**Benchtop dispensing robot, two stations, camera-guided**

**Who and why**
- Small electronics and device shops, buying from our catalogue, still lay adhesive by hand.
- One operator loads one station while the robot works at the other.

**What it must do**
- Find parts by camera, measure their height and lay adhesive from a syringe.
- Work over 160 x 160 mm at each station, on parts up to 70 mm tall.
- Carry 5 kg at each station and 3 kg on the moving head.
- Move at 500 mm/s horizontally and 300 mm/s vertically.
- Return to a point within 0.05 mm.
- Find the needle again by itself after a change.

**What it must fit**
- Trade 55 ml barrels: 25.4 mm outside, 22.4 mm bore, bayonet ears 44 x 28 x 2 mm, Luer lock to ISO 80369-7. Barrels change without tools.
- A screen with a VESA 75 mount.
- Single-phase 220 V, at most 1 kW; dry air at up to 6 bar.
- A bench 1,400 x 800 mm, with the screen in its working position.
- At most 90 kg.

**Safety and surroundings**
- Stop category 1 to IEC 60204-1, also from the buyer's own guard or light curtain.
- Indoor use. Dripped adhesive must not reach drives or electrics.
- Electrics can be serviced with the machine on its bench.

**Business**
- 150 machines a year.
- List price under 15,000 euros, so about 7,500 euros to build.
- We are a general machinery builder with metalworking, fabrication and assembly. Local suppliers offer casting, moulding, printing, extrusion, gears, coating, electronics and catalogue motion parts.

# The design

**1. What the brief asks of the axes**

Two stations must be worked in turn, with hands at the idle one. The loads are 5 kg on each table and 3 kg on the head. With its own slide, tools and carriage, I estimate the head at 7 kg, so the bridge carries about 10 kg, or 100 N.

**2. Move the work, not the bridge**

- A travelling bridge would move its 3.9 kg beam and the 10 kg head, about 14 kg. It would also sweep over the station being loaded.
- A single-column arm, with the same beam section overhanging 600 mm, would sag 100 × 600³ / (3 × 69,000 × 190,000) = 0.55 mm.
- A fixed bridge with two separate tables moves only about 7.5 kg per table, payload included. One head also serves both stations, which the price needs.

The tables are 226 mm apart, and needle and camera are 65 mm apart. To bring both tools over both fields, X needs 226 + 160 + 65 = 451 mm; it gets 500 mm between buffers. Y needs 160 mm and the 29 mm from needle to height sensor, 189 mm; it gets 300 mm. At the front end, about 200 mm of the table's depth stands clear of the head for loading.

**3. Keep the bridge stiff over a wide opening**

One 12.5 mm aluminium bed carries both Y slides and both columns, so they share one skimmed face. It stands on six steel posts, faced to one level after welding.

The beam is an aluminium channel, 142 mm wide with a 13 mm floor. Caps with knees reach inward from the columns and cut its free span from 700 to 404 mm. Taking the caps as rigid, 100 N at the middle gives 100 × 404³ / (48 × 69,000 × 190,000) = 0.01 mm; over 700 mm it would be 0.05 mm, the whole allowance.

An open channel gives easy access to rails and screw, but it twists. The head's weight acts about 130 mm forward, which makes 13 N·m and lowers the needle by an estimated 0.08 mm at mid-bridge. This repeats on every pass, and the height sensor measures it.

**4. Four screw axes, each with its margin**

| Axis | Screw | Motor | Rated / peak thrust | Speed |
|---|---|---|---|---|
| X | 15 x 20 | 200 W, 0.64 N·m | 180 / 540 N | 1,500 rpm |
| Y1, Y2 | 12 x 10 | 100 W, 0.32 N·m | 180 / 540 N | 3,000 rpm |
| Z | 12 x 10 | 100 W, 0.32 N·m | 180 / 540 N | 1,800 rpm |

- Thrust is 2π × torque × 0.9 / lead. At 5 m/s², X needs 50 N and Y 38 N, before friction and rotating inertia.
- X has a 20 mm lead because 10 mm would use all of the motor's 3,000 rpm. Y accepts exactly that, so it has no speed in reserve.
- X runs on two 15 mm rails, 92 mm apart, because the head overhangs: 13 N·m / 0.092 m = 140 N up on one rail and down on the other.
- Y is a bought slide with rail, nut block and screw together. That costs less work than two more sets of rails on milled seats.
- Each screw has a matched angular-contact pair at the driven end and a floating bearing at the other, so warming doesn't load it.
- Stopping from 500 mm/s in 5 mm takes 25 m/s². That is 250 N for X's 10 kg, out of 540 N; rotating inertia uses part of the rest. Limit switches trip 5 mm or more before the polyurethane buffers.

**5. A head that mustn't fall or lean further out**

Z carries about 5 kg, or 49 N, which turns the screw back with 49 × 0.010 / 2π = 0.08 N·m. The motor therefore has a spring-applied brake. An in-line motor would sit above the screw, 108 mm in front of the beam's centre. A 1:1 belt puts it 70.5 mm further back, between the planes of the X rails. The price is that the belt goes on and off together with the motor pulley, and that the brake holds the screw only through the belt. If the belt breaks, 5 kg can drop on a hand, so this need is missed until the brake moves from the motor to the screw itself. Only 5 mm is free between the screw's pulley and the head cover; the brake's torque and the room for it in the head have to be worked out.

**6. Syringe, camera and finding the needle**

Two ring guides press the barrel against flats with thumb screws, and the air cap closes with a quarter turn. With Z 50 mm down, the barrel lifts out. Air at 6 bar pushes on the cap with π/4 × 22.4² × 0.6 = 236 N, which the barrel's ears carry.

Each table has a touch pad for the needle and a white disc for calibration. The needle rises over 80 mm above the tables inside its upper switch. It can also go a few millimetres below their tops, so the control program sets its lowest height from the touch pad, which stands 3.5 mm above them: 2.5 mm below the point of touch, and so 1 mm clear of the table.

**7. Adhesive, cables and the stop circuit**

- Strips cover the Y screws, printed hoods cover the Y motors, and gutters in the bed lead spills forward, past the electrics.
- Leads to the tables and head run in cable chains. The X chain bends 4.8 mm cables to a 36 mm radius, 7.5 diameters.
- The stop button and guard socket feed a safety relay. The drives brake at once, and after 0.1 s their torque and mains are cut. As a hand in the idle station would then halt the other too, each station needs its own guard, and a guard input that stops its table and keeps the shared head out of reach, so that one can be loaded safely while the other works. Circuit, room and cost have to be worked out.
- The electrics stand on one tray that slides out to the right, behind a hatch and a plug panel.

**8. Making 150 a year**

- Skins, bridge covers and head covers: laser-cut sheet, bent where needed, powder coated. Press tools and moulds would have too few pieces to pay for them.
- Chassis: sawn steel, welded.
- Beam: its own extrusion, with rail and bearing seats milled in one setting. From solid it would start at 14 kg for a 3.9 kg piece.
- Columns, saddles, plates and bearing blocks: milled 6061; columns and Y parts anodised, tables hard anodised, bed, X and Z parts left bare.
- Motor hoods: printed nylon powder, because 300 hollow pieces a year don't carry a mould.
- Calibration discs: turned acetal.
- Bought: slides, rails, screws, bearings, motors, drives, computer, camera, light, valve, screen and arm.

**9. Assembly and service**

1. Weld the shell and the chassis; fit the feet.
2. Bolt on the bed with its columns, then the rear panel; slide in the wired tray.
3. Set the Y slides against their pins; fit hoods, deck, switches, chains, saddles, cover strips and tables.
4. Fit caps, knees and beam. One dowel in a hole and one in a slot square the beam.
5. Fit the X rails, screw and saddle.
6. Build the Z unit on the bench and bolt it on; fit chain, bridge covers, tools and head covers.
7. Fit the screen, plug in the tray and close the hatch.

To service the electrics, take off the hatch, pull four plugs and the earth wire, and undo three screws.

**10. Check against the brief**

| Target | Verdict |
|---|---|
| Load one station while the other works | Missed: the layout allows it, but tables and head run in the open, with pinch points, so the buyer's guard is needed, and its one input stops both stations |
| Find parts, measure their height | Not shown: over a 70 mm part the lens has at most 97 mm and the height sensor 49 mm, so both must be chosen for that before release |
| 160 x 160 mm field, 70 mm parts | Met: camera and needle cover both fields; over 80 mm under the needle |
| 5 kg and 3 kg | Met on thrust: at 5 m/s², Y needs 38 N, X 50 N and Z 49 + 5 × 5 = 74 N of the rated 180 N, before friction and rotating inertia; to be tested at full acceleration |
| 500 and 300 mm/s | Met on motor speed; Y has no reserve |
| 0.05 mm repeatability | To be tested |
| Needle found after a change | To be tested |
| 55 ml barrel, no tools | Met: 26.4 mm guides, a 22.2 mm spigot and a 44.5 x 28.5 mm opening for the ears fit it; thumb screws and a quarter turn hold it |
| VESA 75 | Met: the arm has four M4 clearance holes, 75 x 75 mm |
| 220 V, 1 kW | Motors 500 W plus 150 W supply, before losses; peaks to be tested |
| Air to 6 bar | To be tested for leaks |
| 1,400 x 800 mm bench | Met: about 1,200 x 690 mm; swung right back, the screen passes the bench's rear edge |
| 90 kg | Under 85 kg estimated; to be weighed |
| Stop category 1, guard input | Provided; to be tested |
| Drips kept out | To be tested |
| Service on the bench | Met: the 408 mm wide tray passes the 414 mm hatch; 696 mm long, it slightly overhangs a 1,400 mm bench when fully out |
| 150 a year | Not shown: no moulds or press tools are needed, but the hours per machine have to be worked out for about three a week; the small cover profiles may have to be bought for more than a year at a time |
| Price | Not costed: parts and labour have to be added up against 7,500 euros before release; served by the single head, bought Y slides and no moulds |

The model that follows still has the brake on the motor and one guard input for both stations. Both changes hold up its release, because hands are at risk until they are made.

design.py (build123d, millimetres) builds the pieces and their assembly, and ends with product, the parts list, where each made piece names the folder of its shop programs. Its other words: bodies: what moves as one, the first standing still; joins: how the copies of a body hold; joints: a tree, each at 0 in the pose drawn; holds_by: the pair that keeps a setting, or hand, or load; stops: copies that meet at the end of a range; couples: gears, screws, belts and cables; cables: drawn only; order: each copy with the way it comes from, and how far; show: about six seconds of the product at work; carries: the load of its use; yearly: how many are made in a year; spec: the ratings, loads, sizes and flows of such a product; drives: what moves each axis; tools: tool points with their payload. Part 1 of 5:

FILE: design.py
"""Benchtop twin-table dispensing robot: a fixed bridge with X and Z, two Y tables, a syringe and a camera."""
import math
from collections import defaultdict

from build123d import *


LEFT, RIGHT, FRONT, BACK, DOWN, UP = (-1, 0, 0), (1, 0, 0), (0, -1, 0), (0, 1, 0), (0, 0, -1), (0, 0, 1)
ORIGIN = (0, 0, 0)


def both(v):
    return (-v, v)


def grid(xs, ys, zs):
    """Every point that these coordinates make."""
    xs, ys, zs = ([v] if isinstance(v, (int, float)) else v for v in (xs, ys, zs))
    return [(x, y, z) for x in xs for y in ys for z in zs]


def row(first, pitch, count):
    return [first + k * pitch for k in range(count)]


def shifted(points, x=0, y=0, z=0):
    return [(p[0] + x, p[1] + y, p[2] + z) for p in points]


def polar(r, angle):
    return r * math.cos(math.radians(angle)), r * math.sin(math.radians(angle))


# ---- Shop standards
SHEET, DECK_T, PLATE, BEND_R = 1.52, 1.9, 3.04, 2
BEND = SHEET + BEND_R
FLANGE, FLANGE_HOLE, SLIT = 17, 10, 1.6
PITCH = {3: 0.5, 4: 0.7, 5: 0.8, 6: 1, 8: 1.25, 10: 1.5}
CLEAR = {3: 3.4, 4: 4.5, 5: 5.5, 6: 6.6, 8: 9, 10: 11}
COUNTERBORE = {3: 6.5, 4: 8, 5: 10, 6: 11, 8: 14.5}
CLINCH = {3: (4.2, 6.3, 1.5), 4: (5.4, 7.9, 2)}  # hole, body, height
DOWEL_D, DOWEL_L, DOWEL_PRESS, DOWEL_SLIP = 4, 10, 3.98, 4.02
LEAD_IN, PILOT_PLAY, SHIM, WASHER_T = 0.5, 0.04, 0.3, 0.5
BEARINGS = {"708A": (8, 12.5, 22, 7), "686": (6, 8.2, 13, 5), "7001A": (12, 17.1, 28, 8), "6000": (10, 15.1, 26, 8)}  # bore, inner ring, outside, width

# ---- Axes: travel to the buffers from the pose as drawn, and screw leads
X_RANGE, Y_RANGE, Z_RANGE = (-334, 166), (-50, 250), (-90, 10)  # the needle reaches the tables inside the Z switch, so the program sets its lowest height
X_LEAD, YZ_LEAD = 20, 10

# ---- Base
BASE_HALF, BASE_D, FOOT_H = 380, 650, 10
POST, POST_H, TUBE, TUBE_WALL = 25, 88, 20, 2  # welded chassis
POST_X, POST_Y, POST_THREADS = (-335, 0, 335), (130, 570), ((10, 22), (8, 18))  # threads: foot, bed
BED_HALF, BED_Y, BED_T, SPACER_H = 348, (100, 636), 12.5, 16
BED_WINDOWS, BED_WINDOW_Y = ((-310, -145), (-25, 80), (200, 310)), (165, 440)
GUTTER_X, GUTTER = (-37.5, 32.5), (5, 2.5)  # beside each Y rail: width, depth
FLOOR_Z = FOOT_H + SHEET
BED_TOP = FLOOR_Z + POST_H + BED_T
LEDGE_Z = BED_TOP + SPACER_H
DECK_Z = LEDGE_Z + DECK_T
CHIN_Y, NOSE_Z, STRIP_ANGLE, LEDGE_Y = 20, 102, 30, 68
STRIP_Y = (LEDGE_Z - NOSE_Z) / math.tan(math.radians(STRIP_ANGLE))
FRONT_PATH = [(LEDGE_Y, LEDGE_Z), (STRIP_Y, LEDGE_Z), (0, NOSE_Z), (CHIN_Y, FOOT_H)]
STRIP = Plane((0, 0, NOSE_Z), RIGHT, (0, *polar(1, 90 + STRIP_ANGLE)))
KNOB_AT, STOP_AT, START_AT = (-334, 26, 0), (-279, 25, 0), grid((-58, 98), 25, 0)
BUTTON_PLATE_AT, BUTTON_PLATE = (307, 24, 0), (114, 42)
BUTTONS, BUTTON_SCREWS = grid(row(-39, 26, 4), 0, 0), grid(both(52), both(15), 0)
DECK_FRONT, DECK_SLOT, DECK_BUSH, DUCT_BUSH = 48, 62, 10, 16
DECK_SIDE_SCREWS = grid(both(BASE_HALF - FLANGE_HOLE), (105, 280, 455), 0)
DECK_FRONT_SCREWS = grid((-360, -141, -41, 85, 185, 360), 59, 0)
DECK_REAR_SCREWS = grid((-320, -141, -41, 85, 185, 320), BASE_D - FLANGE_HOLE, 0)
REAR_SCREWS = grid(row(-300, 200, 4), BASE_D - FLANGE_HOLE, 0)
FAN_X, FAN, FAN_HOLES, REAR_Z = (-150, 100), 60, grid(both(25), both(25), 0), 62
INLET_X, INLET, INLET_HOLES = 270, (48, 28), grid(0, both(20), 0)
REAR_PORTS = {"Air inlet": [(-235, 88)], "Vacuum ejector": [(-85, REAR_Z)], "USB socket": [(10, 54), (40, 54)], "Guard socket": [(150, REAR_Z)], "Network socket": [(180, REAR_Z)]}  # x, z
PORT_DEPTH, AIR_PORT, AIR_PORT_OUT = 22, 18, 22
AIR_FILTER_AT, AIR_FILTER_HOLES = (-300, BASE_D, REAR_PORTS["Air inlet"][0][1]), grid(both(24), 20, 0)
EARTH_BAR_AT, EARTH_BAR, EARTH_BAR_EAR = (290, BASE_D - SHEET, 26), (80, 10, 10), 3
EARTH_BAR_STUDS, EARTH_WAYS = grid(both(47), 0, 0), dict(zip(("head", "pan", "spare", "inlet", "tray", "hatch", "bridge", "bed"), row(-35, 10, 8)))

# ---- Electrical tray, which slides out on runners through a hatch in the right wall
RUNNER, RUNNER_X, RUNNER_Y, RUNNER_SCREW_X, TRAY_SCREW_X = (12, 10), (-320, 376), (153, 300, 547), row(-300, 210, 4), 356
TRAY_X, TRAY_Y, TRAY_Z = (-332, 364), (146, 554), FLOOR_Z + RUNNER[1]
TRAY_TOP = TRAY_Z + SHEET
RUNNER_SCREWS, TRAY_SCREWS = grid(RUNNER_SCREW_X, RUNNER_Y, FOOT_H), grid(TRAY_SCREW_X, RUNNER_Y, 0)  # the tray's left edge lies under the side tube
HATCH_Y, HATCH_Z, HATCH_LAP = (143, 557), (18, 99), 15
HATCH_SCREWS = grid(BASE_HALF, (135, 565), (30, 85)) + [(BASE_HALF, 350, 107)]
PAN_EARTH, HATCH_EARTH, BED_EARTH, TRAY_EARTH = (225, 600, FOOT_H), (BASE_HALF + SHEET, 500, 30), (335, 622, -BED_T), (345, 530, TRAY_Z)
PANEL_X, PANEL_TOP = 316, 96  # every lead from outside the tray is plugged in here, just behind the hatch
PANEL_FACE = PANEL_X + SHEET
PANEL_SCREWS = grid(PANEL_X + FLANGE_HOLE, (170, 280, 420, 530), TRAY_TOP)
CONNECTOR_Y, CONNECTOR_Z, CONNECTOR, CONNECTOR_DEPTH, CONNECTOR_HOLES = (188, 266, 434, 512), 82, (56, 16), (-11, 18), grid(both(34), 0, 0)
CONNECTOR_SCREWS = [(PANEL_FACE, y + p[0], CONNECTOR_Z) for y in CONNECTOR_Y for p in CONNECTOR_HOLES]
WAYS = dict(zip(("aux", "Y2", "Y1", "X", "fans", "panel", "lamp", "monitor", "camera", "network", "USB", "head",
                 "stop", "reset", "guard", "mains", *[f"{axis} {kind}" for axis in ("Y2", "Y1", "Z", "X") for kind in ("power", "encoder")]),
                [y + dy for y in CONNECTOR_Y for dy in row(-22.5, 9, 6)]))
HANDLE_AT, HANDLE_HOLES = (PANEL_FACE, 350, 50), grid(both(32), 0, 0)
EAR, PLUG_OUT, PLUG_H = 5, 7, 26
CASES = {  # length, width, height, plugs along the length
    "Servo drive": (132, 130, 42, row(-55, 22, 6)),  # stop and brake signals, motor, encoder, EtherCAT in and out, mains
    "Computer": (180, 130, 50, row(-72, 24, 7)),
    "Motion controller": (140, 100, 32, row(-45, 30, 4)),
    "Power supply": (159, 97, 30, row(-40, 20, 5)),
    "Mains filter": (70, 45, 30, row(-22, 22, 3)),
}
UNITS = {  # piece, x, y, turn
    "X drive": ("Servo drive", -234, 475, 0), "Z drive": ("Servo drive", -78, 475, 0),
    "Y1 drive": ("Servo drive", 78, 475, 0), "Y2 drive": ("Servo drive", 230, 475, 0),
    "computer": ("Computer", 200, 222, 180), "controller": ("Motion controller", 18, 222, 180),
    "supply": ("Power supply", -210, 342, 0), "filter": ("Mains filter", 20, 350, 0),
}
DIN_AT, DIN_L, DIN_SCREWS = (190, 350, TRAY_TOP), 210, grid(both(98), 0, 0)
DIN_WIDTHS = {"Contactor": 45, "Safety relay": 45, "Circuit breaker": 36}
DIN_UNITS = {"K1": ("Contactor", -66), "K2": ("Contactor", -20), "relay": ("Safety relay", 26), "breaker": ("Circuit breaker", 67.5)}  # piece, place on the rail
DIN_TERMINAL_Y, DIN_TERMINAL_Z = 32, 45
BOARD, BOARD_T, BOARD_HOLES = (130, 90), 1.6, grid((-60, 0, 60), both(40), 0)
BOARD_AT = (-138, 215, TRAY_Z + 10)
SOCKETS = {  # middles of the board's connectors
    "supply": (-55, 20), "safe": (-55, 0), "controller": (30, 30), "X": (-42, -36), "Y1": (-22, -36), "Y2": (20, -36), "aux": (42, -36),
    "head": (-28, 36), "brake": (18, 14), "panel": (57, -8), "lamp": (-57, -16), "fans": (-57, -28),
}

# ---- Drive parts
SERVO_100 = dict(square=40, length=68.5, pilot=30, circle=46, m=4, shaft=8, shaft_l=25, flange=5)
SERVO_100_BRAKE = dict(SERVO_100, length=109)
SERVO_200 = dict(square=60, length=69.5, pilot=50, circle=70, m=5, shaft=14, shaft_l=30, flange=6)
POWER_PLUG, ENCODER_PLUG, MOTOR_PLUG_H = 24, 12, 8  # from the flange, from the rear end, height
SCREW_12 = dict(d=12, journal=8, bearings=14, nut=6, end=6, end_l=14, tail=6, tail_seat=5, groove=(5.7, 0.7))
SCREW_15 = dict(d=15, journal=12, bearings=16, nut=9, end=10, end_l=12, tail=10, tail_seat=8, groove=(9.6, 1))  # grooves to DIN 471
NUT_12 = dict(d=12, body=24, length=30, flange=40, flats=30, t=8, circle=32, m=3)
NUT_15 = dict(d=15, body=30, length=42, flange=52, flats=32, t=10, circle=40, m=4)
GUIDE_9 = dict(rail=(9, 6.5), length=175, pitch=20, holes=9, m=3, sink=3.5, block=(20, 29, 10), under=2, taps=grid(both(7.5), both(5), 10), deep=3)
GUIDE_15 = dict(rail=(15, 12.5), length=620, pitch=60, holes=11, m=4, sink=5.5, block=(34, 40, 24), under=4.5, taps=grid(both(13), 0, 24), deep=7)
BORE_CLIPS = {"708A": (23, 1), "7001A": (29.4, 1.2)}  # DIN 472: groove, thickness
SHIM_BORES = {22: 16, 28: 20}  # DIN 988, by outside diameter
RETAINER_8 = dict(size=(32, 32), hole=17, screws=(11.5, 11.5))
RETAINER_12 = dict(size=(37, 34), hole=23, screws=(14.5, 12.5))
BUFFER_D, BUFFER_L = 8, 11
Y_REBATE, Z_REBATE = 1.5, 4  # in the Y saddle and the Z top plate: room for the buffers' stroke
SWITCH, SWITCH_HOLE = (12, 27, 7), -4
FLAG_W, FLAG_DROP, FLAG_FOOT, LONG_FLAG_FOOT = 12, 9.5, 16, 20

# ---- Y units, measured from the screw's shoulder
Y_X, Y_SHOULDER, Y_AXIS_H = (-91, 135), 198, 18
Y_SCREW_L, Y_RAIL_START, Y_RAIL_HALF, Y_CHANNEL_HALF, Y_CHANNEL_FLOOR = 408, 6, 30, 19, -11.5
Y_RAIL_SCREWS = grid(both(12.5), row(33, 175, 3), Y_CHANNEL_FLOOR)
Y_HALF, Y_TOP, Y_HOUSING_L, Y_END_L, Y_COVER_T = 25, 21.5, 62, 22, 2.5
Y_HOUSING_SCREWS, Y_END_SCREWS = grid(both(19.5), (-44, -24), Y_TOP), grid(both(17), Y_SCREW_L + 14, Y_TOP)
Y_HOUSING_DOWELS, Y_END_DOWELS = grid(both(19.5), -34, -Y_AXIS_H), grid(both(17), Y_SCREW_L + 5, -Y_AXIS_H)
Y_RAIL_PINS = grid(-Y_RAIL_HALF - DOWEL_D / 2, (33, 383), -Y_AXIS_H)  # the rail is screwed down against them
Y_COVER_FRONT, Y_COVER_REAR = grid(both(17), -7, Y_TOP), grid(both(8), Y_SCREW_L + 9, Y_TOP)
Y_BUFFER = (21, 10.5)
HOOD_FRONT, HOOD_COLLAR, HOOD_SCREWS, HOOD_SEAM = -134, (-108, -91), grid(both(19.5), -51, Y_TOP), 1  # seam: to the cover strip
Y_BLOCK_L, Y_BLOCK_TOP, Y_BLOCK_TAPS, Y_BLOCK_BACK = 86, 15, grid(both(14), both(18), 0), 10  # back: behind the middle of its table
SENSOR_X, SENSOR_Y, SENSOR_RAIL = 39, (195, 526), (13, 70, 4)
SENSOR_SWITCH, SENSOR_SCREW, SENSOR_LEAD, SENSOR_WAY = 21.5, -28, -3, 58  # way: where their leads run on the bed

# ---- Tables, measured from the middle of the underside; sizes across are for the right table
TABLE_Y, TABLE = 292, (218, 222, 12)
SADDLE, SADDLE_FLOOR = (68, 76, 15), 5.5
TABLE_Z = BED_TOP + Y_AXIS_H + Y_BLOCK_TOP + SADDLE[2]
TABLE_SCREWS, TABLE_DOWELS = grid(both(29), both(32.5), 0), grid(both(29.5), 22, 0)
FIXTURE_GRID, FENCE_X, FENCE_Y = row(-87.5, 35, 6), row(29, 26, 3), 74
DISC_AT, DISC_D, DISC_T, DISC_PLAY, SEAT_DEPTH = (27, 105), 38, 7, 0.15, 4
DISC_GROOVE_D, DISC_GROOVE_Z = 35.5, (1, 3)  # for an O-ring 35 x 1.5
PAD_AT, PAD, PAD_HOLES, PAD_BUTTON = (87, 108), (42, 28, 7), grid(both(15), 0, 0), (0, -6, 0)
Y_FLAGS = grid(SADDLE[0] / 2, (-16.5, 12.5), -8)
Y_CHAIN = dict(radius=31.5, thick=12, wide=22, pitch=16, fixed=240, moving=40, bays=[(-9.5, 9.5)])
Y_CHAIN_AT, CHAIN_END = (147.5, 315, DECK_Z + 0.5), 16  # middle of the loop: out from the unit's axis, y, z
CHAIN_WALL, CHAIN_LUG, CHAIN_DROP, CHAIN_PIN, TOW_GRIP = 1.5, 13, 20, 4, 5

# ---- Columns; sizes across are for the right one
COLUMN_AT, COLUMN, COLUMN_SINK, CAP_L, CAP_T = (363, 504), (26, 66, 166), 6, 174, 17
COLUMN_SCREWS, COLUMN_DOWELS, CAP_DOWELS = grid(0, both(21), 0), grid(0, both(6), 0), grid(both(7), 0, 0)  # the patterns differ, so a column fits one way up
KNEE, KNEE_Y, KNEE_SCREWS, KNEE_SIDE_SCREW = (113, 15, 52), 25.5, (-33, -60), 32
DUCT, DUCT_WALL, DUCT_SCREWS, MONITOR_LEAD_Z = (25, 80, 164.5), 2, (40, 100), 70
CAP_Z = BED_TOP + COLUMN[2]
BEAM_Z = CAP_Z + CAP_T

# ---- Bridge, measured from the X screw's axis
X_AXIS_H = 31
X_AT = (0, 545, BEAM_Z + X_AXIS_H)
BEAM_HALF, BEAM_SIDE, BEAM_WALL, BEAM_FLOOR, BEAM_TOP = 373.5, 71, 5.5, -18, 18.5
BEAM_GROOVES = (-11, 2, 10)
BEAM_SCREWS, BEAM_DOWEL, BEAM_SLOT = [(218, -59.5), (218, -21), (272, -21), (335, -59.5)], (245, -28), (6, 6)  # slot: length, depth
X_RAIL_X, X_RAIL_Y, X_RAIL_Z = 42, 46, -19
X_SHOULDER, X_SCREW_L, X_HOUSING_L, X_HOUSING_HALF, X_END_L, X_END_HALF = -234, 591, 70, 27, 14, 31
X_HOUSING_SCREWS, X_HOUSING_DOWELS = grid((-52, -26), both(22), BEAM_TOP), grid(-10, both(20), X_RAIL_Z)
X_END_SCREWS, X_END_DOWELS = grid(7, both(25), BEAM_TOP), grid(7, both(17), X_RAIL_Z)
X_LID_X, X_LID_Y, X_BUFFER_Y = (X_SHOULDER - 12, X_SHOULDER + X_SCREW_L + 7), (-17, 18), (23, 18.5)
X_SADDLE_X, X_SADDLE_Z, X_SADDLE_HALF, X_NUT_FACE, X_BLOCKS = (86, 170), (5, 17.5), 64.5, 111, (100, 164)
X_NUT_LOW, X_NECK_END, X_NECK_Y, X_NECK_LOW, X_NECK_TOP = -17, 155, (-9, 7), 20, 38
X_COVER_X, X_COVER_T, X_COVER_HOLES = (-292, 372), 2.5, grid(row(-216, 87.5, 7), (-59, -46), 0)
X_TRAY_Y = (9, 50)
X_LEFT_SWITCH, X_LEFT_FLAG, X_SWITCH_SPACER = (-271, 58), (X_SADDLE_X[0], 58, 12), 30
CRADLE_AT, CRADLE, CRADLE_FLOOR, CRADLE_STUDS, CRADLE_SWITCH = (279, -48), (52, 22, 11), 4.5, grid((-17, -8), 0, 0), 15
X_CHAIN = dict(radius=36, thick=12, wide=37, pitch=20, fixed=182, moving=87, bays=[(-17, -8.5), (-7.5, 17)])  # the Z motor's 220 V has a bay of its own
X_CHAIN_X, X_CHAIN_Y = 175, 31.5
BRIDGE_HALF, BRIDGE_TOP, BRIDGE_OPENING, BRIDGE_LIP_Y = 377.5, 107, (-293, 329), -11
BRIDGE_TOP_SCREWS = grid(both(BRIDGE_HALF - FLANGE_HOLE), (-8, 58), BRIDGE_TOP)
BRIDGE_REAR_SCREWS = grid(row(-260, 190, 4), BEAM_SIDE, -24)
BRIDGE_FRONT_SCREWS = grid((-358, -310, 350), -BEAM_SIDE, -23)
KNOCKOUT_AT, KNOCKOUT, GAUGE_AT, GAUGE_HOLE = (-338, 72), 40, (356, 79), 27
SHELF_X, SHELF_Z, SHELF_W, BRIDGE_EARTH = -254, 58, 22, (335, BEAM_SIDE + SHEET, 60)
LAMP_AT, LAMP_HOLES, LAMP_PIVOT = (-329, 21, BRIDGE_TOP), grid(both(22), both(22), 0), 50

# ---- Head, measured from the Z screw's axis at the foot of the back plate
HEAD_AT = (103, 437, X_AT[2] + 42)
HEAD_X, HEAD_Y, HEAD_H, HEAD_STEP = (-66, 55), (-27, 97), 220, (33, 68)
HEAD_WINDOW = (43, 85)
BACK_Y, BACK_H, Z_RAIL_X, Z_RAIL_Y = (24.5, 35), 214, 36, 25
BRACKET_HALF, BRACKET_WALL, BRACKET_RIB, BRACKET_H = 38, 10, 8, 62
BRACKET_Z = X_AT[2] + X_NECK_TOP - HEAD_AT[2]
NECK_Y = X_AT[1] + sum(X_NECK_Y) / 2 - HEAD_AT[1]
NECK_SCREWS, NECK_DOWELS = grid((-22, 0, 22), NECK_Y, BRACKET_Z), grid(both(11), NECK_Y, BRACKET_Z)
BRACKET_SCREWS, BRACKET_DOWELS = grid(both(16), BACK_Y[1], (24, 52)), grid(both(16), BACK_Y[1], 38)
X_RIGHT_FLAG = (BRACKET_HALF, X_AT[1] + CRADLE_AT[1] - HEAD_AT[1], BRACKET_Z + 5.5)
Z_SHOULDER, Z_SCREW_L, TOP_Z, TOP_HALF, Z_MOTOR_Y, Z_MOTOR_Z = 177, 182, (175, 191), 23, 70.5, 185
TOP_SCREWS, TOP_DOWELS = grid(both(16), 30, TOP_Z[0]), grid(both(6), 30, TOP_Z[0])
FOOT_Z, FOOT_SEAT, FOOT_HOLE, FOOT_SCREWS, Z_BUFFER_X = (-15, -5), 6.8, 12, grid(both(14), 30, 0), 17
FOOT_DOWELS = grid(both(7.5), 30, 0)  # with the top plate's, they set the screw's two bores in line
PULLEY_Z, PULLEY_D, PULLEY_TEETH, BELT_Z, BELT_W, BELT_TAKE_UP = 198, 18.3, 20, 8, 6, 4
SLIDE_Y, SLIDE_Z, SLIDE_HALF, WING_T, NUT_Z, Z_BLOCKS = (-16, 15), (96, 158), 47, 13.2, 146, (110.5, 143.5)
Z_FLAG, Z_SWITCH_X, Z_SWITCH_Z, Z_LEAD_Z = (-SLIDE_HALF, 7, 127), -56, (44, 146), 66
SHIELD_X, SHIELD_Z, SHIELD_SCREWS, HEAD_EARTH = (-34, 42), (84.5, 164), grid(both(16), SLIDE_Y[0], (103, 128)), (-58, BACK_Y[1], 80)
JUNCTION_AT, JUNCTION_SCREWS = (-44, BACK_Y[1], 108), grid(0, both(22), 0)
COVER_SIDE_Z, COVER_FRONT_SCREWS = (107, 138, 193, 205), grid(0, HEAD_Y[0], (186, 200))
COVER_TOP_SCREWS, COVER_REAR_SCREWS = grid((-54, 43), HEAD_Y[1] - 12, HEAD_H), grid(both(8), HEAD_Y[1], 188)
FITTING_AT, FITTING_PLATE, FITTING_SCREWS = (-39, HEAD_Y[0], 166), (42, 94), grid(both(16.5), both(42), 0)
AIR_FITTINGS, PLUGS = [(-7.5, 30, 0), (6.5, 32.5, 0), (6.5, 20.5, 0)], {"camera": (0, 7, 0), "sensor": (0, -13, 0), "light": (0, -32, 0)}
SPARE_X, COVER_SLOT, COVER_SLOT_SIZE = 29, (-13, 189), (10, 36)
VALVE_SCREWS, VALVE_SPACER_L, VALVE = grid(-BRACKET_HALF, (53, 73), 28), 28, (22, 44, 26)
CHAIN_ARM_SCREWS = grid(-BRACKET_HALF, (88, 102), 16)

# ---- Tools, measured from the foot of the tool plate's face
TOOL_T, TOOL_HALF, TOOL_H, TOOL_DROP = 8, 40, 152, 68
TOOL_AT = (HEAD_AT[0], HEAD_AT[1] + SLIDE_Y[0] - TOOL_T, HEAD_AT[2] - TOOL_DROP)
TOOL_SCREWS, TOOL_DOWELS = grid(both(32), 0, (117, 143)), grid(both(14), TOOL_T, 143)
SPARE_TAPS = grid(-35, 0, (48, 85))
SYRINGE_AT, BARREL_D, BARREL_BORE, BARREL_L = (-21, -31, 120), 25.4, 22.4, 143
EARS, EAR_T, EAR_PLAY, LUER_D, LUER_PITCH = (44, 28), 2, 0.5, 7.8, 2.5  # the barrel's bayonet flange, and its Luer lock to ISO 80369-7
PISTON_Z, PISTON_H = -45, 14
CAP_D, CAP_H, COLLAR_T, COLLAR_SCREWS = 50, 18, 6, [(*polar(21.8, a), 0) for a in (135, 315)]
GUIDE_Z, GUIDE_T, GUIDE_SCREW_X, GUIDE_BOSS, GUIDE_VEE = (-95, -49), 6, both(5), (21, 9, 8), 50  # boss: reach, width, height
THUMB_AT, THUMB_L = (-BARREL_D / 2, 0, (GUIDE_BOSS[2] - GUIDE_T) / 2), 12
STEM_AT, STEM_H, BLEED_AT = (1, -5, CAP_H), 136, (-1, 5, CAP_H)
ARM_T, ARM_Y, ARM_SCREWS, PROBE_X, PROBE_SCREWS = 8, -53, grid((-36, -27), 0, 4), -18, grid(both(4), 0, 0)
CAMERA_AT, CAMERA = (44, -41, 91), (29, 42)
CAMERA_Z, CAMERA_MOUNT_SCREWS, CAMERA_SCREWS = (88, 110), grid((6, 24), 0, (94, 104)), grid((2, 10), CAMERA[0] / 2, 9)
PROBE_PLUG_AT, PROBE_PLUG_H = (15, -10, CAMERA_Z[1]), 77
RING_D, RING_BORE, RING_H, RING_SCREWS = 80, 40, 19, [(*polar(30, a), 0) for a in (0, 180, 270)]
RING_BRACKET_T, RING_MOUNT_SCREWS, RING_LEAD_ANGLE, RING_LEAD = 4.76, grid((15, 31), 0, 26), -40, 68
TIE_AT, TIE_SCREWS = (-TOOL_HALF, TOOL_T / 2, 48), grid(0, 0, both(6))

# ---- Monitor, measured from the arm's pivot
PIVOT_AT, PIVOT_REACH, ARM_BRACKET_SCREWS = (416, COLUMN_AT[1], 220), 40, grid(0, both(15), (-54, -22))
MONITOR_AT, MONITOR, BEZEL, VESA = (200, -14, 133), (406, 35, 264), 14, grid(both(37.5), 0, both(37.5))


# ======== Features that the pieces share

def facing(point, way, across=None):
    """The plane at a point whose normal is way."""
    return Plane(tuple(point), across or (BACK if abs(tuple(way)[0]) > 0.9 else RIGHT), tuple(way))


def block(xs, ys, zs, r=0, axis=2, mode=Mode.ADD):
    """A rectangle extruded between limits; its corners about the axis (0, 1, 2) have the radius r."""
    spans = [sorted(s) for s in (xs, ys, zs)]
    start = [s[0] if k == axis else sum(s) / 2 for k, s in enumerate(spans)]
    length, wide, high = (spans[(axis + k) % 3][1] - spans[(axis + k) % 3][0] for k in range(3))
    ways = (RIGHT, BACK, UP)
    with BuildSketch(facing(start, ways[axis], ways[(axis + 1) % 3])) as outline:
        RectangleRounded(wide, high, r) if r else Rectangle(wide, high)
    extrude(outline.sketch, length, mode=mode)


def pocket(xs, ys, zs, r=0, axis=2):
    block(xs, ys, zs, r, axis, Mode.SUBTRACT)


def prism(plane, corners, span, mode=Mode.ADD):
    """An outline extruded along the plane's normal; a third number rounds that corner."""
    with BuildSketch(plane.offset(min(span))) as outline:
        Polygon(*[c[:2] for c in corners], align=None)
        for c in corners:
            if len(c) > 2:
                fillet(outline.vertices().sort_by_distance((c[0], c[1], 0))[0], c[2])
    extrude(outline.sketch, max(span) - min(span), dir=plane.z_dir, mode=mode)


def rods(points, way, d, length, mode=Mode.ADD):
    with Locations(*[facing(p, way) for p in points]):
        Cylinder(d / 2, length, align=(Align.CENTER, Align.CENTER, Align.MIN), mode=mode)


def holes(points, way, d, depth):
    rods(points, way, d, depth, Mode.SUBTRACT)


def sinks(points, way, outer, inner):
    """90 degree countersinks."""
    with Locations(*[facing(p, way) for p in points]):
        Cone(outer / 2, inner / 2, (outer - inner) / 2, align=(Align.CENTER, Align.CENTER, Align.MIN), mode=Mode.SUBTRACT)


def tapped(points, way, m, depth):
    """Blind threads, drilled three pitches deeper."""
    holes(points, way, m, depth)
    holes(points, way, round(m - PITCH[m], 1), depth + 3 * PITCH[m])


def counterbored(points, way, m, depth, head):
    holes(points, way, CLEAR[m], depth)
    holes(points, way, COUNTERBORE[m], head)


def seats(points, way, d, depth):
    """Bored or reamed holes with a lead-in."""
    holes(points, way, d, depth)
    sinks(points, way, d + 2 * LEAD_IN, d)


def fixed_seat(number, way):
    """A through bore for a bearing pair, with a circlip's groove behind it."""
    (*_, d, width), (groove, t) = BEARINGS[number], BORE_CLIPS[number]
    seats([Vector(way) * SHIM], way, d, 2 * width + 10)
    holes([Vector(way) * (2 * width + SHIM - 0.1)], way, groove, t + 0.1)


def turned(profile, mode=Mode.ADD):
    """Diameters and heights revolved about z."""
    with BuildSketch(Plane.XZ) as half:
        Polygon(*[(d / 2, z) for d, z in profile], align=None)
    revolve(half.sketch, Axis.Z, mode=mode)


def stepped(start, steps, bore=0):
    """A round body from the height start: each step is a diameter and a length."""
    profile, z = [(bore, start)], start
    for d, length in steps:
        profile += [(d, z), (d, z + length)]
        z += length
    turned(profile + [(bore, z)])


def hexagon(flats, zs, mode=Mode.ADD):
    prism(Plane.XY, [polar(flats / math.sqrt(3), a) for a in row(0, 60, 6)], zs, mode)


def inset(path, t):
    """The path moved by t to its left."""
    ways = [(Vector(*b) - Vector(*a)).normalized() for a, b in zip(path, path[1:])]
    lefts = [Vector(-w.Y, w.X) for w in ways]
    moved = [Vector(*p) + (a + b) * (t / (1 + a.dot(b))) for p, a, b in zip(path, lefts[:1] + lefts, lefts + lefts[-1:])]
    return [(p.X, p.Y) for p in moved]


def folded(plane, path, span, t=SHEET, r=BEND_R):
    """Bent sheet: one face follows the path, and the metal lies to its left."""
    near, far = list(path), inset(path, t)
    for k in range(1, len(path) - 1):
        a, b, c = (Vector(*p) for p in path[k - 1:k + 2])
        outside = (b - a).cross(c - b).Z > 0
        near[k], far[k] = (*near[k], r + t * outside), (*far[k], r + t * (not outside))
    prism(plane, near + far[::-1], span)


def knockout(plane, wide, high, corner=0):
    """A panel that hangs on four tabs until it is needed."""
    with BuildSketch(plane) as slits:
        for less, mode in ((0, Mode.ADD), (SLIT, Mode.SUBTRACT)):
            RectangleRounded(wide - 2 * less, high - 2 * less, corner + 2 - less, mode=mode)
        Rectangle(wide + 1, 2, mode=Mode.SUBTRACT)
        Rectangle(2, high + 1, mode=Mode.SUBTRACT)
    extrude(slits.sketch, 2 * SHEET, both=True, mode=Mode.SUBTRACT)


def motor_holes(servo):
    """Two flange holes on the 40 mm frame, four on the 60 mm frame."""
    return [(*polar(servo["circle"] / 2, a), 0) for a in ((45, 225) if servo["square"] == 40 else row(45, 90, 4))]


def nut_holes(nut):
    return [(*polar(nut["circle"] / 2, a), 0) for a in (30, 150, 210, 330)]


def retainer_holes(retainer):
    return grid(both(retainer["screws"][0]), both(retainer["screws"][1]), 0)


def rail_holes(guide):
    return row(-guide["pitch"] * (guide["holes"] - 1) / 2, guide["pitch"], guide["holes"])


def laid(plane, points, z=0):
    """Points of a plane, lifted by z, in the coordinates that the plane is given in."""
    return [tuple(plane.from_local_coords(p)) for p in shifted(points, z=z)]


def mirrored(points, side):
    return [(side * x, y, z) for x, y, z in points]


# Seats of the drive parts, each in its unit's coordinates
Y_BEARING_SEAT, Y_MOTOR_SEAT = facing(ORIGIN, BACK), facing((0, -Y_HOUSING_L, 0), BACK, DOWN)
X_BEARING_SEAT, X_MOTOR_SEAT = facing(ORIGIN, RIGHT), facing((-X_HOUSING_L, 0, 0), RIGHT, UP)
Z_BEARING_SEAT, Z_MOTOR_SEAT = facing((0, 0, TOP_Z[1]), UP), facing((0, Z_MOTOR_Y, Z_MOTOR_Z), UP, LEFT)
X_NUT_SEAT, Z_NUT_SEAT = facing((X_SADDLE_X[1], 0, 0), RIGHT), facing((0, 0, NUT_Z), UP)
FITTING_SEAT = facing(FITTING_AT, FRONT)
REAR, AIR_FILTER_SEAT = facing((0, BASE_D, REAR_Z), BACK), facing(AIR_FILTER_AT, BACK)
EARTH_BAR_SEAT, HANDLE_SEAT = facing(EARTH_BAR_AT, FRONT), facing(HANDLE_AT, RIGHT)
HEAD_IN_BRIDGE = tuple(h - x for h, x in zip(HEAD_AT, X_AT))

# Screws and leads that pass both deck and bed
SIDES, HANDS = tuple(zip((-1, 1), Y_X)), {-1: "Left", 1: "Right"}
SENSOR_RAILS = grid([x + SENSOR_X for x in Y_X], SENSOR_Y, 0)
CHAIN_ANCHORS = [(x + side * (Y_CHAIN_AT[0] + Y_CHAIN["radius"]), Y_CHAIN_AT[1] + Y_CHAIN["fixed"], 0) for side, x in SIDES]
ANCHOR_SCREWS = [p for dx in both(CHAIN_LUG - 2) for p in shifted(CHAIN_ANCHORS, dx, CHAIN_END / 2)]
DECK_SPACERS = shifted(SENSOR_RAILS, y=SENSOR_SCREW) + shifted(SENSOR_RAILS, y=SENSOR_SWITCH + SWITCH_HOLE) + ANCHOR_SCREWS
DECK_RESTS = grid([x - 46 for x in Y_X], row(200, 150, 3), 0) + grid([x + SENSOR_X for x in Y_X], 350, 0)  # under the free edges
SENSOR_DROPS, CHAIN_DROPS = shifted(SENSOR_RAILS, y=SENSOR_LEAD), shifted(CHAIN_ANCHORS, y=CHAIN_END + CHAIN_DROP)
SENSOR_WAYS, CHAIN_WAYS = (grid(xs, BED_Y[1] - 16, 0) for xs in ([x + SENSOR_WAY for x in Y_X], [p[0] for p in CHAIN_DROPS]))  # through the bed, behind the tray


def unit_plane(name):
    _, x, y, turn = UNITS[name]
    return facing((x, y, TRAY_TOP), UP, LEFT if turn else RIGHT)


def unit_screws(name):
    return laid(unit_plane(name), grid(both(CASES[UNITS[name][0]][0] / 2 + EAR), 0, 0))


TRAY_NUTS = [p for name in UNITS for p in unit_screws(name)] + shifted(DIN_SCREWS, *DIN_AT) + PANEL_SCREWS


# ======== Base

def make_chassis_post():
    """The six tops are faced to one level after welding."""
    with BuildPart() as post:
        block(both(POST / 2), both(POST / 2), (0, POST_H))
        tapped([ORIGIN], UP, *POST_THREADS[0])
        tapped([(0, 0, POST_H)], DOWN, *POST_THREADS[1])
    return post.part


CROSS_TUBE_L, SIDE_TUBE_L = POST_X[2] - POST, POST_Y[1] - POST_Y[0] - POST


def chassis_tube(length):
    with BuildPart() as tube:
        block(both(length / 2), both(TUBE / 2), both(TUBE / 2), 3, 0)
        pocket(both(length / 2), both(TUBE / 2 - TUBE_WALL), both(TUBE / 2 - TUBE_WALL), 1, 0)
        holes([(0, 0, -TUBE / 2)], UP, 3.4, TUBE_WALL)  # vent for welding
    return tube.part


def make_cross_tube():
    return chassis_tube(CROSS_TUBE_L)


def make_side_tube():
    return chassis_tube(SIDE_TUBE_L)


def make_base_pan():
    """Floor and side walls; the walls' flanges carry the deck as far as the columns."""
    w, flange_y = BASE_HALF, (75, 465)
    _, top, nose, chin = inset(FRONT_PATH, SHEET)
    wall_z = FOOT_H + BEND
    chin_y = chin[0] + (nose[0] - chin[0]) * (wall_z - chin[1]) / (nose[1] - chin[1])
    with BuildPart() as pan:
        folded(Plane.XZ, [(-w, NOSE_Z), (-w, FOOT_H), (w, FOOT_H), (w, NOSE_Z)], (-BASE_D, -CHIN_Y - SHEET))
        folded(Plane.XZ, [(FLANGE - w, LEDGE_Z), (-w, LEDGE_Z), (-w, FOOT_H), (w, FOOT_H), (w, LEDGE_Z), (w - FLANGE, LEDGE_Z)], [-y for y in flange_y])
        for side in (-1, 1):
            wall = (side * w, side * (w - SHEET))
            prism(Plane.YZ, [(chin_y, wall_z), (flange_y[0] - 2, wall_z), (flange_y[0] - 2, top[1]), (*top, BEND_R), (*nose, BEND_R)], wall)
            block(wall, (LEDGE_Y, BASE_D), (wall_z, LEDGE_Z - BEND - 1))
            block(wall, (flange_y[1] + 2, BASE_D), (wall_z, LEDGE_Z))
        holes(grid(POST_X, POST_Y, FOOT_H), UP, CLEAR[10], SHEET)
        holes(RUNNER_SCREWS, UP, CLEAR[3], SHEET)
        holes([PAN_EARTH], UP, 4, SHEET)
        pocket((w - SHEET, w), HATCH_Y, HATCH_Z, 2, 0)  # hatch
        holes(HATCH_SCREWS, LEFT, CLINCH[3][0], SHEET)
        holes(shifted(REAR_SCREWS, z=FOOT_H), UP, CLEAR[3], SHEET)
        holes(shifted(DECK_SIDE_SCREWS, z=LEDGE_Z), DOWN, CLINCH[3][0], SHEET)
        with BuildSketch(Plane.XY.offset(FOOT_H)):  # air inlets
            with Locations(*grid(row(-240, 20, 25), 75, 0)):
                SlotOverall(50, 5, rotation=90)
        extrude(amount=SHEET, mode=Mode.SUBTRACT)
    return pan.part


def make_front_panel():
    """The undercut front, the sloping control strip and the ledge under the deck."""
    inward = -STRIP.z_dir
    with BuildPart() as panel:
        folded(Plane.YZ, FRONT_PATH, both(BASE_HALF))
        for x in Y_X:
            prism(STRIP, [(x + a * DECK_SLOT / 2, s) for a, s in ((-1, 50), (1, 50), (1, 80), (-1, 80))], (-20, 5), Mode.SUBTRACT)
        holes(laid(STRIP, [KNOB_AT, STOP_AT]), inward, 22.4, SHEET)
        holes(laid(STRIP, START_AT), inward, 16.3, SHEET)
        holes(laid(STRIP, shifted(BUTTONS, *BUTTON_PLATE_AT)), inward, 23, SHEET)
        holes(laid(STRIP, shifted(BUTTON_SCREWS, *BUTTON_PLATE_AT)), inward, CLINCH[3][0], SHEET)
        holes(shifted(DECK_FRONT_SCREWS, z=LEDGE_Z), DOWN, CLINCH[3][0], SHEET)
    return panel.part


def make_rear_panel():
    y = BASE_D
    with BuildPart() as panel:
        folded(Plane.YZ, [(y - FLANGE, FLOOR_Z), (y, FLOOR_Z), (y, LEDGE_Z), (y - FLANGE, LEDGE_Z)], both(BASE_HALF - BEND))
        block(both(BASE_HALF - SHEET - 0.3), (y - SHEET, y), (FLOOR_Z + 5, LEDGE_Z - 5))
        for x in FAN_X:
            holes(laid(REAR, [(x, 0, 0)]), FRONT, FAN - 4, SHEET)
            holes(laid(REAR, shifted(FAN_HOLES, x)), FRONT, CLEAR[4], SHEET)
        pocket([INLET_X + v for v in both(INLET[0] / 2 + 0.2)], (y - SHEET, y), [REAR_Z + v for v in both(INLET[1] / 2 + 0.2)])
        holes(laid(REAR, shifted(INLET_HOLES, INLET_X)), FRONT, CLINCH[3][0], SHEET)
        holes([(x, y, z) for ports in REAR_PORTS.values() for x, z in ports], FRONT, 16.3, SHEET)
        holes(laid(AIR_FILTER_SEAT, AIR_FILTER_HOLES), FRONT, CLINCH[4][0], SHEET)
        holes(laid(EARTH_BAR_SEAT, EARTH_BAR_STUDS), BACK, 4, SHEET)
        holes(shifted(DECK_REAR_SCREWS, z=LEDGE_Z), DOWN, CLINCH[3][0], SHEET)
        holes(shifted(REAR_SCREWS, z=FLOOR_Z), UP, CLINCH[3][0], SHEET)
    return panel.part


def make_service_hatch():
    with BuildPart() as hatch:
        block((BASE_HALF, BASE_HALF + SHEET), (HATCH_Y[0] - HATCH_LAP, HATCH_Y[1] + HATCH_LAP), (FOOT_H + BEND, HATCH_Z[1] + HATCH_LAP), 3, 0)
        holes(HATCH_SCREWS, RIGHT, CLEAR[3] + 0.2, SHEET)
        holes([HATCH_EARTH], LEFT, 4, SHEET)
    return hatch.part


def make_button_plate():
    with BuildPart() as plate:
        with BuildSketch():
            RectangleRounded(*BUTTON_PLATE, 2)
        extrude(amount=SHEET)
        holes(BUTTONS, UP, 16.3, SHEET)
        holes(BUTTON_SCREWS, UP, CLEAR[3], SHEET)
    return plate.part


def make_electrical_tray():
    with BuildPart() as tray:
        block(TRAY_X, TRAY_Y, (0, SHEET), 3)
        holes(TRAY_SCREWS, UP, CLEAR[3], SHEET)
        holes(shifted(TRAY_NUTS, z=-TRAY_TOP), UP, CLINCH[4][0], SHEET)
        holes(shifted(BOARD_HOLES, *BOARD_AT[:2]), UP, CLINCH[3][0], SHEET)
        holes(shifted([TRAY_EARTH], z=-TRAY_Z), UP, 4, SHEET)
    return tray.part


RUNNER_HOLES = grid([*RUNNER_SCREW_X, TRAY_SCREW_X], 0, RUNNER[1])


def make_tray_runner():
    """Carries the tray, and the nuts under it, above the hatch's sill."""
    with BuildPart() as runner:
        block(RUNNER_X, both(RUNNER[0] / 2), (0, RUNNER[1]))
        holes(RUNNER_HOLES, DOWN, 3, RUNNER[1])
    return runner.part


def make_plug_panel():
    with BuildPart() as panel:
        folded(Plane.XZ, [(PANEL_X, PANEL_TOP), (PANEL_X, TRAY_TOP), (PANEL_X + FLANGE, TRAY_TOP)], [-y for y in TRAY_Y])
        for y in CONNECTOR_Y:
            pocket((PANEL_X, PANEL_FACE), [y + v for v in both(CONNECTOR[0] / 2 + 0.2)], [CONNECTOR_Z + v for v in both(CONNECTOR[1] / 2 + 0.2)], 1, 0)
        holes(CONNECTOR_SCREWS, LEFT, CLINCH[3][0], SHEET)
        holes(laid(HANDLE_SEAT, HANDLE_HOLES), LEFT, CLEAR[4], SHEET)
        holes(PANEL_SCREWS, UP, CLEAR[4], SHEET)
    return panel.part


def make_terminal_board():
    with BuildPart() as board:
        with BuildSketch():
            Rectangle(*BOARD)
        extrude(amount=BOARD_T)
        holes(BOARD_HOLES, UP, 3.2, BOARD_T)
    return board.part


def on_y_units(points):
    """Points of a Y unit, on both units, in plan."""
    return [(x + p[0], Y_SHOULDER + p[1], 0) for x in Y_X for p in points]


def on_columns(points):
    return [p for x in both(COLUMN_AT[0]) for p in shifted(points, x, COLUMN_AT[1])]


BED_DOWELS = on_columns(COLUMN_DOWELS) + on_y_units(Y_HOUSING_DOWELS + Y_END_DOWELS + Y_RAIL_PINS)


def make_bed_blank():
    through = (-BED_T, 0)
    with BuildPart() as bed:
        block(both(BED_HALF), BED_Y, through, 6)
        block(both(COLUMN_AT[0] + COLUMN[0] / 2), [COLUMN_AT[1] + v for v in both(COLUMN[1] / 2)], through, 3)
        for xs in BED_WINDOWS:
            pocket(xs, BED_WINDOW_Y, through, 20)
        for x in Y_X:
            pocket((x - 23, x + 23), (0, Y_SHOULDER - 50), through, 1)
    return bed.part


def make_bed():
    """The plate that ties both Y units to both columns; z = 0 is its top. Gutters lead what runs down a rail to the front, past the electrics."""
    blank = make_bed_blank()
    with BuildPart() as bed:
        add(blank)
        for x, _, _ in on_y_units(grid(GUTTER_X, 0, 0)):
            pocket([x + v for v in both(GUTTER[0] / 2)], (0, BED_Y[1] - 4), (-GUTTER[1], 0), 2.4)
        holes(SENSOR_WAYS + CHAIN_WAYS, DOWN, 14, BED_T)
        counterbored(grid(POST_X, POST_Y, 0), DOWN, 8, BED_T, 5)
        counterbored(shifted(on_columns(COLUMN_SCREWS), z=-BED_T), UP, 8, BED_T, COLUMN_SINK)  # the tray passes under the heads
        seats(BED_DOWELS, DOWN, DOWEL_PRESS, BED_T)
        holes(on_y_units(Y_RAIL_SCREWS), DOWN, 5, BED_T)
        holes(on_y_units(Y_HOUSING_SCREWS + Y_END_SCREWS), DOWN, 4, BED_T)
        holes(DECK_SPACERS + DECK_RESTS, DOWN, 3, BED_T)
        holes([BED_EARTH], UP, 4, BED_T)
    return bed.part


DECK_EDGES = [-BASE_HALF, *[x + dx for x in Y_X for dx in both(DECK_SLOT / 2)], BASE_HALF]
DECKS = {"Left deck": DECK_EDGES[:2], "Middle deck": DECK_EDGES[2:4], "Right deck": DECK_EDGES[4:]}


def deck_panel(left, right):
    def own(points):
        return [p for p in points if left < p[0] < right]

    with BuildPart() as deck:
        block((left, right), (DECK_FRONT, BASE_D), (0, DECK_T), 1)
        holes(own(DECK_SIDE_SCREWS + DECK_FRONT_SCREWS + DECK_REAR_SCREWS + DECK_SPACERS), UP, CLEAR[3] + 0.2, DECK_T)
        holes(own(SENSOR_DROPS + CHAIN_DROPS), UP, DECK_BUSH, DECK_T)
        for x, y, _ in own(on_columns([ORIGIN])):
            side = math.copysign(1, x)
            rear = y + COLUMN[1] / 2 + 0.5
            pocket((x - side * (COLUMN[0] / 2 + 0.5), side * BASE_HALF), (2 * y - rear, rear), (0, DECK_T))
            pocket((x - 11.5, x + 11.5), (rear + 8, rear + DUCT[1] - 1.5), (0, DECK_T), 1)  # cable way, its edges behind the duct's walls
    return deck.part


def make_left_deck():
    return deck_panel(*DECKS["Left deck"])


def make_middle_deck():
    return deck_panel(*DECKS["Middle deck"])


def make_right_deck():
    return deck_panel(*DECKS["Right deck"])


# ======== Y axes and tables

def make_y_motor_housing():
    """Motor pilot and fixed bearing seat in line, with a window for the coupling."""
    front, recess = -Y_HOUSING_L, both(RETAINER_8["size"][0] / 2 + 0.5)
    with BuildPart() as housing:
        block(both(Y_HALF), (front, 0), (-Y_AXIS_H, Y_TOP))
        block(both(Y_TOP), (front, front + 11), (-Y_TOP, 0))
        pocket(both(13), (front + 9, -17), both(Y_TOP), 6)
        pocket(recess, (-SHIM, 0), recess, 3.5, 1)
        fixed_seat("708A", FRONT)
        seats([(0, front, 0)], BACK, SERVO_100["pilot"], 3)
        holes([(0, front, 0)], BACK, 24, 16)
        tapped(laid(Y_MOTOR_SEAT, motor_holes(SERVO_100)), BACK, 4, 6.5)
        tapped(laid(Y_BEARING_SEAT, retainer_holes(RETAINER_8)) + [(Y_BUFFER[0], 0, Y_BUFFER[1])], FRONT, 3, 6)
        counterbored(Y_HOUSING_SCREWS, DOWN, 4, Y_TOP + Y_AXIS_H, 8)
        seats(Y_HOUSING_DOWELS, UP, DOWEL_SLIP, 8)
        tapped(Y_COVER_FRONT + HOOD_SCREWS, DOWN, 3, 6.5)
    return housing.part


def make_y_end_block():
    with BuildPart() as end:
        block(both(Y_HALF), (0, Y_END_L), (-Y_AXIS_H, Y_TOP))
        block(both(Y_HALF), (Y_END_L - 3.7, Y_END_L), (Y_TOP, Y_TOP + 2 * Y_COVER_T))
        seats([ORIGIN], BACK, BEARINGS["686"][2], 10)  # the bearing floats
        counterbored(shifted(Y_END_SCREWS, y=-Y_SCREW_L), DOWN, 4, Y_TOP + Y_AXIS_H, 8)
        seats(shifted(Y_END_DOWELS, y=-Y_SCREW_L), UP, DOWEL_SLIP, 8)
        tapped(shifted(Y_COVER_REAR, y=-Y_SCREW_L), DOWN, 3, 6.5)
        tapped([(Y_BUFFER[0], 0, Y_BUFFER[1])], BACK, 3, 6)
    return end.part


def retainer(sizes):
    with BuildPart() as plate:
        with BuildSketch():
            RectangleRounded(*sizes["size"], 3)
            Circle(sizes["hole"] / 2, mode=Mode.SUBTRACT)
        extrude(amount=PLATE)
        holes(retainer_holes(sizes), UP, CLEAR[3], PLATE)
    return plate.part


def make_bearing_retainer():
    return retainer(RETAINER_8)


def make_x_bearing_retainer():
    return retainer(RETAINER_12)

def make_y_motor_hood():
    """Keeps adhesive off the motor: body, collar and notched nose, on an apron that shuts the deck's slot as far as the rail.
    Its roof runs on to the cover strip, and keeps fingers and dropped parts out of the coupling's window."""
    rear, low, top = -Y_HOUSING_L - 0.3, -Y_AXIS_H, Y_TOP + Y_COVER_T
    apron_half, apron_front, apron_top = DECK_SLOT / 2 - 0.5, 44.5 - Y_SHOULDER, low + SPACER_H
    with BuildPart() as hood:
        block(both(Y_HALF), (HOOD_COLLAR[1], rear), (low, top))
        block(both(Y_HALF + 2), HOOD_COLLAR, (low, top + 1.5))
        block(both(Y_HALF - 1), (HOOD_FRONT, HOOD_COLLAR[0]), (low, top - 1))
        chamfer(hood.edges().filter_by(Axis.X).group_by(Axis.Y)[0].sort_by(Axis.Z)[-1], 1.5)
        block(both(apron_half), (apron_front, Y_RAIL_START - 0.5), (low, apron_top))
        pocket(both(apron_half - 2.5), (apron_front + 2.5, HOOD_FRONT), (low, apron_top - 2.5))
        pocket(both(Y_HALF + 0.3), (rear, Y_RAIL_START), (low, apron_top))
        pocket(both(21.5), (HOOD_FRONT + 2.5, rear), (low, 20.7))
        block(both(Y_HALF), (rear - 1, Y_COVER_Y[0] - HOOD_SEAM), (Y_TOP, top))
        for side in (-1, 1):
            block((side * 14, side * 22), (HOOD_FRONT + 2, HOOD_FRONT + 11), (14, 21))
            pocket((side * 16.5, side * 34), (HOOD_FRONT - 10, HOOD_FRONT + 8), (16.5, top), 4)
        holes(HOOD_SCREWS, UP, CLEAR[3] + 0.2, Y_COVER_T)
    return hood.part


Y_COVER_SECTION = [(1 - Y_HALF, 0), (Y_HALF - 1, 0), (Y_HALF - 1, 1.2), (Y_HALF - 4, Y_COVER_T), (4 - Y_HALF, Y_COVER_T), (1 - Y_HALF, 1.2)]
Y_COVER_Y = (-12, Y_SCREW_L + Y_END_L - 4)


def make_y_cover():
    """A bevelled strip that passes through the saddle, under the table."""
    with BuildPart() as cover:
        prism(Plane.XZ, Y_COVER_SECTION, [-y for y in Y_COVER_Y])
        holes(shifted(Y_COVER_FRONT + Y_COVER_REAR, z=-Y_TOP), UP, CLEAR[3], Y_COVER_T)
    return cover.part


def make_y_saddle():
    """Reaches round the cover strip; z = 0 is the table's underside."""
    w, length, h = SADDLE
    floor = shifted(Y_BLOCK_TAPS, 0, Y_BLOCK_BACK, SADDLE_FLOOR - h)
    with BuildPart() as saddle:
        block(both(w / 2), both(length / 2), (-h, 0))
        pocket(both(Y_HALF), both(length / 2), (SADDLE_FLOOR - h, 0))
        pocket(both(Y_HALF), (-length, Y_BLOCK_BACK - Y_BLOCK_L / 2), (-h, Y_REBATE - h), 3.5)  # passes over the bearing retainer while the buffer gives
        holes(floor, DOWN, CLEAR[5], SADDLE_FLOOR)
        sinks(floor, DOWN, 11.2, CLEAR[5])
        holes(TABLE_SCREWS, DOWN, 4, h)
        seats(TABLE_DOWELS, DOWN, DOWEL_PRESS, h)
        tapped(Y_FLAGS, LEFT, 3, 5.5)
    return saddle.part


def table(side):
    """A drilled fixture plate with lugs for the calibration disc and the needle touch pad."""
    w, d, t = TABLE
    disc_x, pad_x = side * DISC_AT[0], side * PAD_AT[0]
    lug, pad_edge, rear = DISC_D / 2 + 2, PAD_AT[0] - PAD[0] / 2 - 1, PAD_AT[1] + PAD[1] / 2
    outline = [(-w / 2, -d / 2), (w / 2, -d / 2), (w / 2, rear), (pad_edge, rear), (pad_edge, d / 2, 4), (DISC_AT[0] + lug, d / 2, 4),
               (DISC_AT[0] + lug, DISC_AT[1] + lug, 10), (DISC_AT[0] - lug, DISC_AT[1] + lug, 10), (DISC_AT[0] - lug, d / 2, 4), (-w / 2, d / 2)]
    with BuildPart() as plate:
        prism(Plane.XY, [(side * c[0], *c[1:]) for c in outline], (0, t))
        pocket((side * (pad_edge - 0.5), side * w), (PAD_AT[1] - PAD[1] / 2 - 0.3, d), (t - SEAT_DEPTH, t), 4)
        seats([(disc_x, DISC_AT[1], t)], DOWN, DISC_D, SEAT_DEPTH)
        holes([p for p in grid(FIXTURE_GRID, FIXTURE_GRID, 0) if math.dist(p[:2], (disc_x, DISC_AT[1])) > lug + 2], UP, 4, t)
        holes(mirrored(grid(FENCE_X, FENCE_Y, 0), side), UP, 5, t)
        counterbored(shifted(TABLE_SCREWS, z=t), DOWN, 4, t, 5)
        seats(TABLE_DOWELS, UP, DOWEL_SLIP, 8)
        counterbored(shifted(mirrored(TOW_SCREWS, side), z=t), DOWN, 3, t, t - TOW_GRIP)
        holes(shifted(PAD_HOLES, pad_x, PAD_AT[1]), UP, 3, t)
        holes([(pad_x, PAD_AT[1], 0), (disc_x, DISC_AT[1], 0)], UP, CLEAR[6], t)  # for the pad's lead, and to push the disc out
    return plate.part


TOW_AT = (Y_CHAIN_AT[0] - Y_CHAIN["radius"], Y_CHAIN_AT[1] + Y_CHAIN["moving"] + CHAIN_END / 2 - TABLE_Y, 0)
TOW_SCREWS = shifted(grid(-CHAIN_LUG, both(4), 0), *TOW_AT)


def make_left_table():
    return table(-1)


def make_right_table():
    return table(1)


def make_calibration_disc():
    """An O-ring holds it centred in its pocket."""
    with BuildPart() as disc:
        Cylinder((DISC_D - DISC_PLAY) / 2, DISC_T, align=(Align.CENTER, Align.CENTER, Align.MIN))
        chamfer(disc.edges().filter_by(GeomType.CIRCLE), LEAD_IN)
        turned([(d, z) for d, zs in ((DISC_GROOVE_D, DISC_GROOVE_Z), (DISC_D, DISC_GROOVE_Z[::-1])) for z in zs], Mode.SUBTRACT)
    return disc.part


def make_sensor_rail():
    w, length, t = SENSOR_RAIL
    with BuildPart() as rail:
        block(both(w / 2), both(length / 2), (0, t), 2)
        pocket(both(3.5), (SENSOR_LEAD - 14, SENSOR_LEAD + 10), (0, t), 3.4)
        holes(grid(0, (SENSOR_SCREW, SENSOR_SWITCH + SWITCH_HOLE), 0), UP, CLEAR[3], t)
    return rail.part


def switch_flag(foot):
    """A steel target for the inductive switches; z = 0 is the back of its leg."""
    with BuildPart() as flag:
        folded(Plane.YZ, [(-FLAG_DROP, foot), (-FLAG_DROP, 0), (5, 0)], both(FLAG_W / 2))
        with BuildSketch():  # sets the trip point on Y and Z
            SlotCenterToCenter(3, CLEAR[3])
        extrude(amount=SHEET, mode=Mode.SUBTRACT)
    return flag.part


def make_switch_flag():
    return switch_flag(FLAG_FOOT)


def make_long_switch_flag():
    """It meets the left X switch end on, and keeps its leg and screw off the switch while the buffer gives."""
    return switch_flag(LONG_FLAG_FOOT)


# ======== Bridge

def column(side):
    w, d, h = COLUMN
    with BuildPart() as post:
        block(both(w / 2), both(d / 2), (0, h))
        for z, way, dowels in ((0, UP, COLUMN_DOWELS), (h, DOWN, CAP_DOWELS)):
            tapped(shifted(COLUMN_SCREWS, z=z), way, 8, 20)
            seats(shifted(dowels, z=z), way, DOWEL_SLIP, 8)
        counterbored([(side * w / 2, KNEE_Y, h - KNEE_SIDE_SCREW)], (-side, 0, 0), 5, w, 6)
        tapped(grid(0, d / 2, [z + DECK_Z - BED_TOP for z in DUCT_SCREWS]), FRONT, 4, 8)
        if side > 0:
            tapped(shifted(ARM_BRACKET_SCREWS, w / 2, 0, PIVOT_AT[2] - BED_TOP), LEFT, 6, 12)
    return post.part


def make_left_column():
    return column(-1)


def make_right_column():
    return column(1)


def column_cap(side):
    w, d, _ = COLUMN

    def from_beam(points):
        return [(side * (x - COLUMN_AT[0]), y + X_AT[1] - COLUMN_AT[1], CAP_T) for x, y in points]

    with BuildPart() as cap:
        block((side * w / 2, side * (w / 2 - CAP_L)), both(d / 2), (0, CAP_T))
        counterbored(shifted(COLUMN_SCREWS, z=CAP_T), DOWN, 8, CAP_T, 8.5)
        counterbored(mirrored(grid(KNEE_SCREWS, KNEE_Y, CAP_T), side), DOWN, 5, CAP_T, 6)
        seats(CAP_DOWELS, UP, DOWEL_PRESS, CAP_T)
        holes(from_beam(BEAM_SCREWS), DOWN, 6, CAP_T)
        seats(from_beam([BEAM_DOWEL]), DOWN, DOWEL_PRESS, CAP_T)
    return cap.part


def make_left_column_cap():
    return column_cap(-1)


def make_right_column_cap():
    return column_cap(1)


def make_knee():
    """The origin is the corner between column and cap."""
    length, t, h = KNEE
    with BuildPart() as knee:
        prism(Plane.XZ, [(0, 0), (-length, 0), (-length, -2), (-2, -h), (0, -h)], both(t / 2))
        tapped(grid([x + COLUMN[0] / 2 for x in KNEE_SCREWS], 0, 0), DOWN, 5, 11)
        tapped([(0, 0, -KNEE_SIDE_SCREW)], LEFT, 5, 12)
    return knee.part


def make_cable_duct():
    """A tube behind each column; z = 0 is the deck and y = 0 the column's back."""
    w, d, h = DUCT
    with BuildPart() as duct:
        block(both(w / 2), (0, d), (0, h))
        pocket(both(w / 2 - DUCT_WALL), (DUCT_WALL, d - DUCT_WALL), (0, h))
        for z in (12, h - 12):  # a port at each end, so that one duct serves both sides
            pocket((-w, 0), (22, 54), (z - 8, z + 8), 4, 0)
        holes([(0, d / 2, MONITOR_LEAD_Z)], RIGHT, DUCT_BUSH, w)
        screws = sorted({*DUCT_SCREWS, *(h - z for z in DUCT_SCREWS)})
        holes(grid(0, 0, screws), BACK, CLEAR[4], DUCT_WALL)
        holes(grid(0, d, screws), FRONT, 11, DUCT_WALL)  # for the driver
    return duct.part


BEAM_SECTION = [(-BEAM_SIDE, -X_AXIS_H), (BEAM_SIDE, -X_AXIS_H), (BEAM_SIDE, 4), (BEAM_SIDE - BEAM_WALL, 4), (BEAM_SIDE - BEAM_WALL, BEAM_FLOOR),
                (BEAM_WALL - BEAM_SIDE, BEAM_FLOOR), (BEAM_WALL - BEAM_SIDE, BEAM_TOP), (-BEAM_SIDE, BEAM_TOP),
                *[(dy - BEAM_SIDE, z + dz) for z in BEAM_GROOVES[::-1] for dy, dz in ((0, 1), (1, 0.5), (1, -0.5), (0, -1))]]

X_DRIVE_DOWELS = shifted(X_HOUSING_DOWELS, X_SHOULDER) + shifted(X_END_DOWELS, X_SHOULDER + X_SCREW_L)
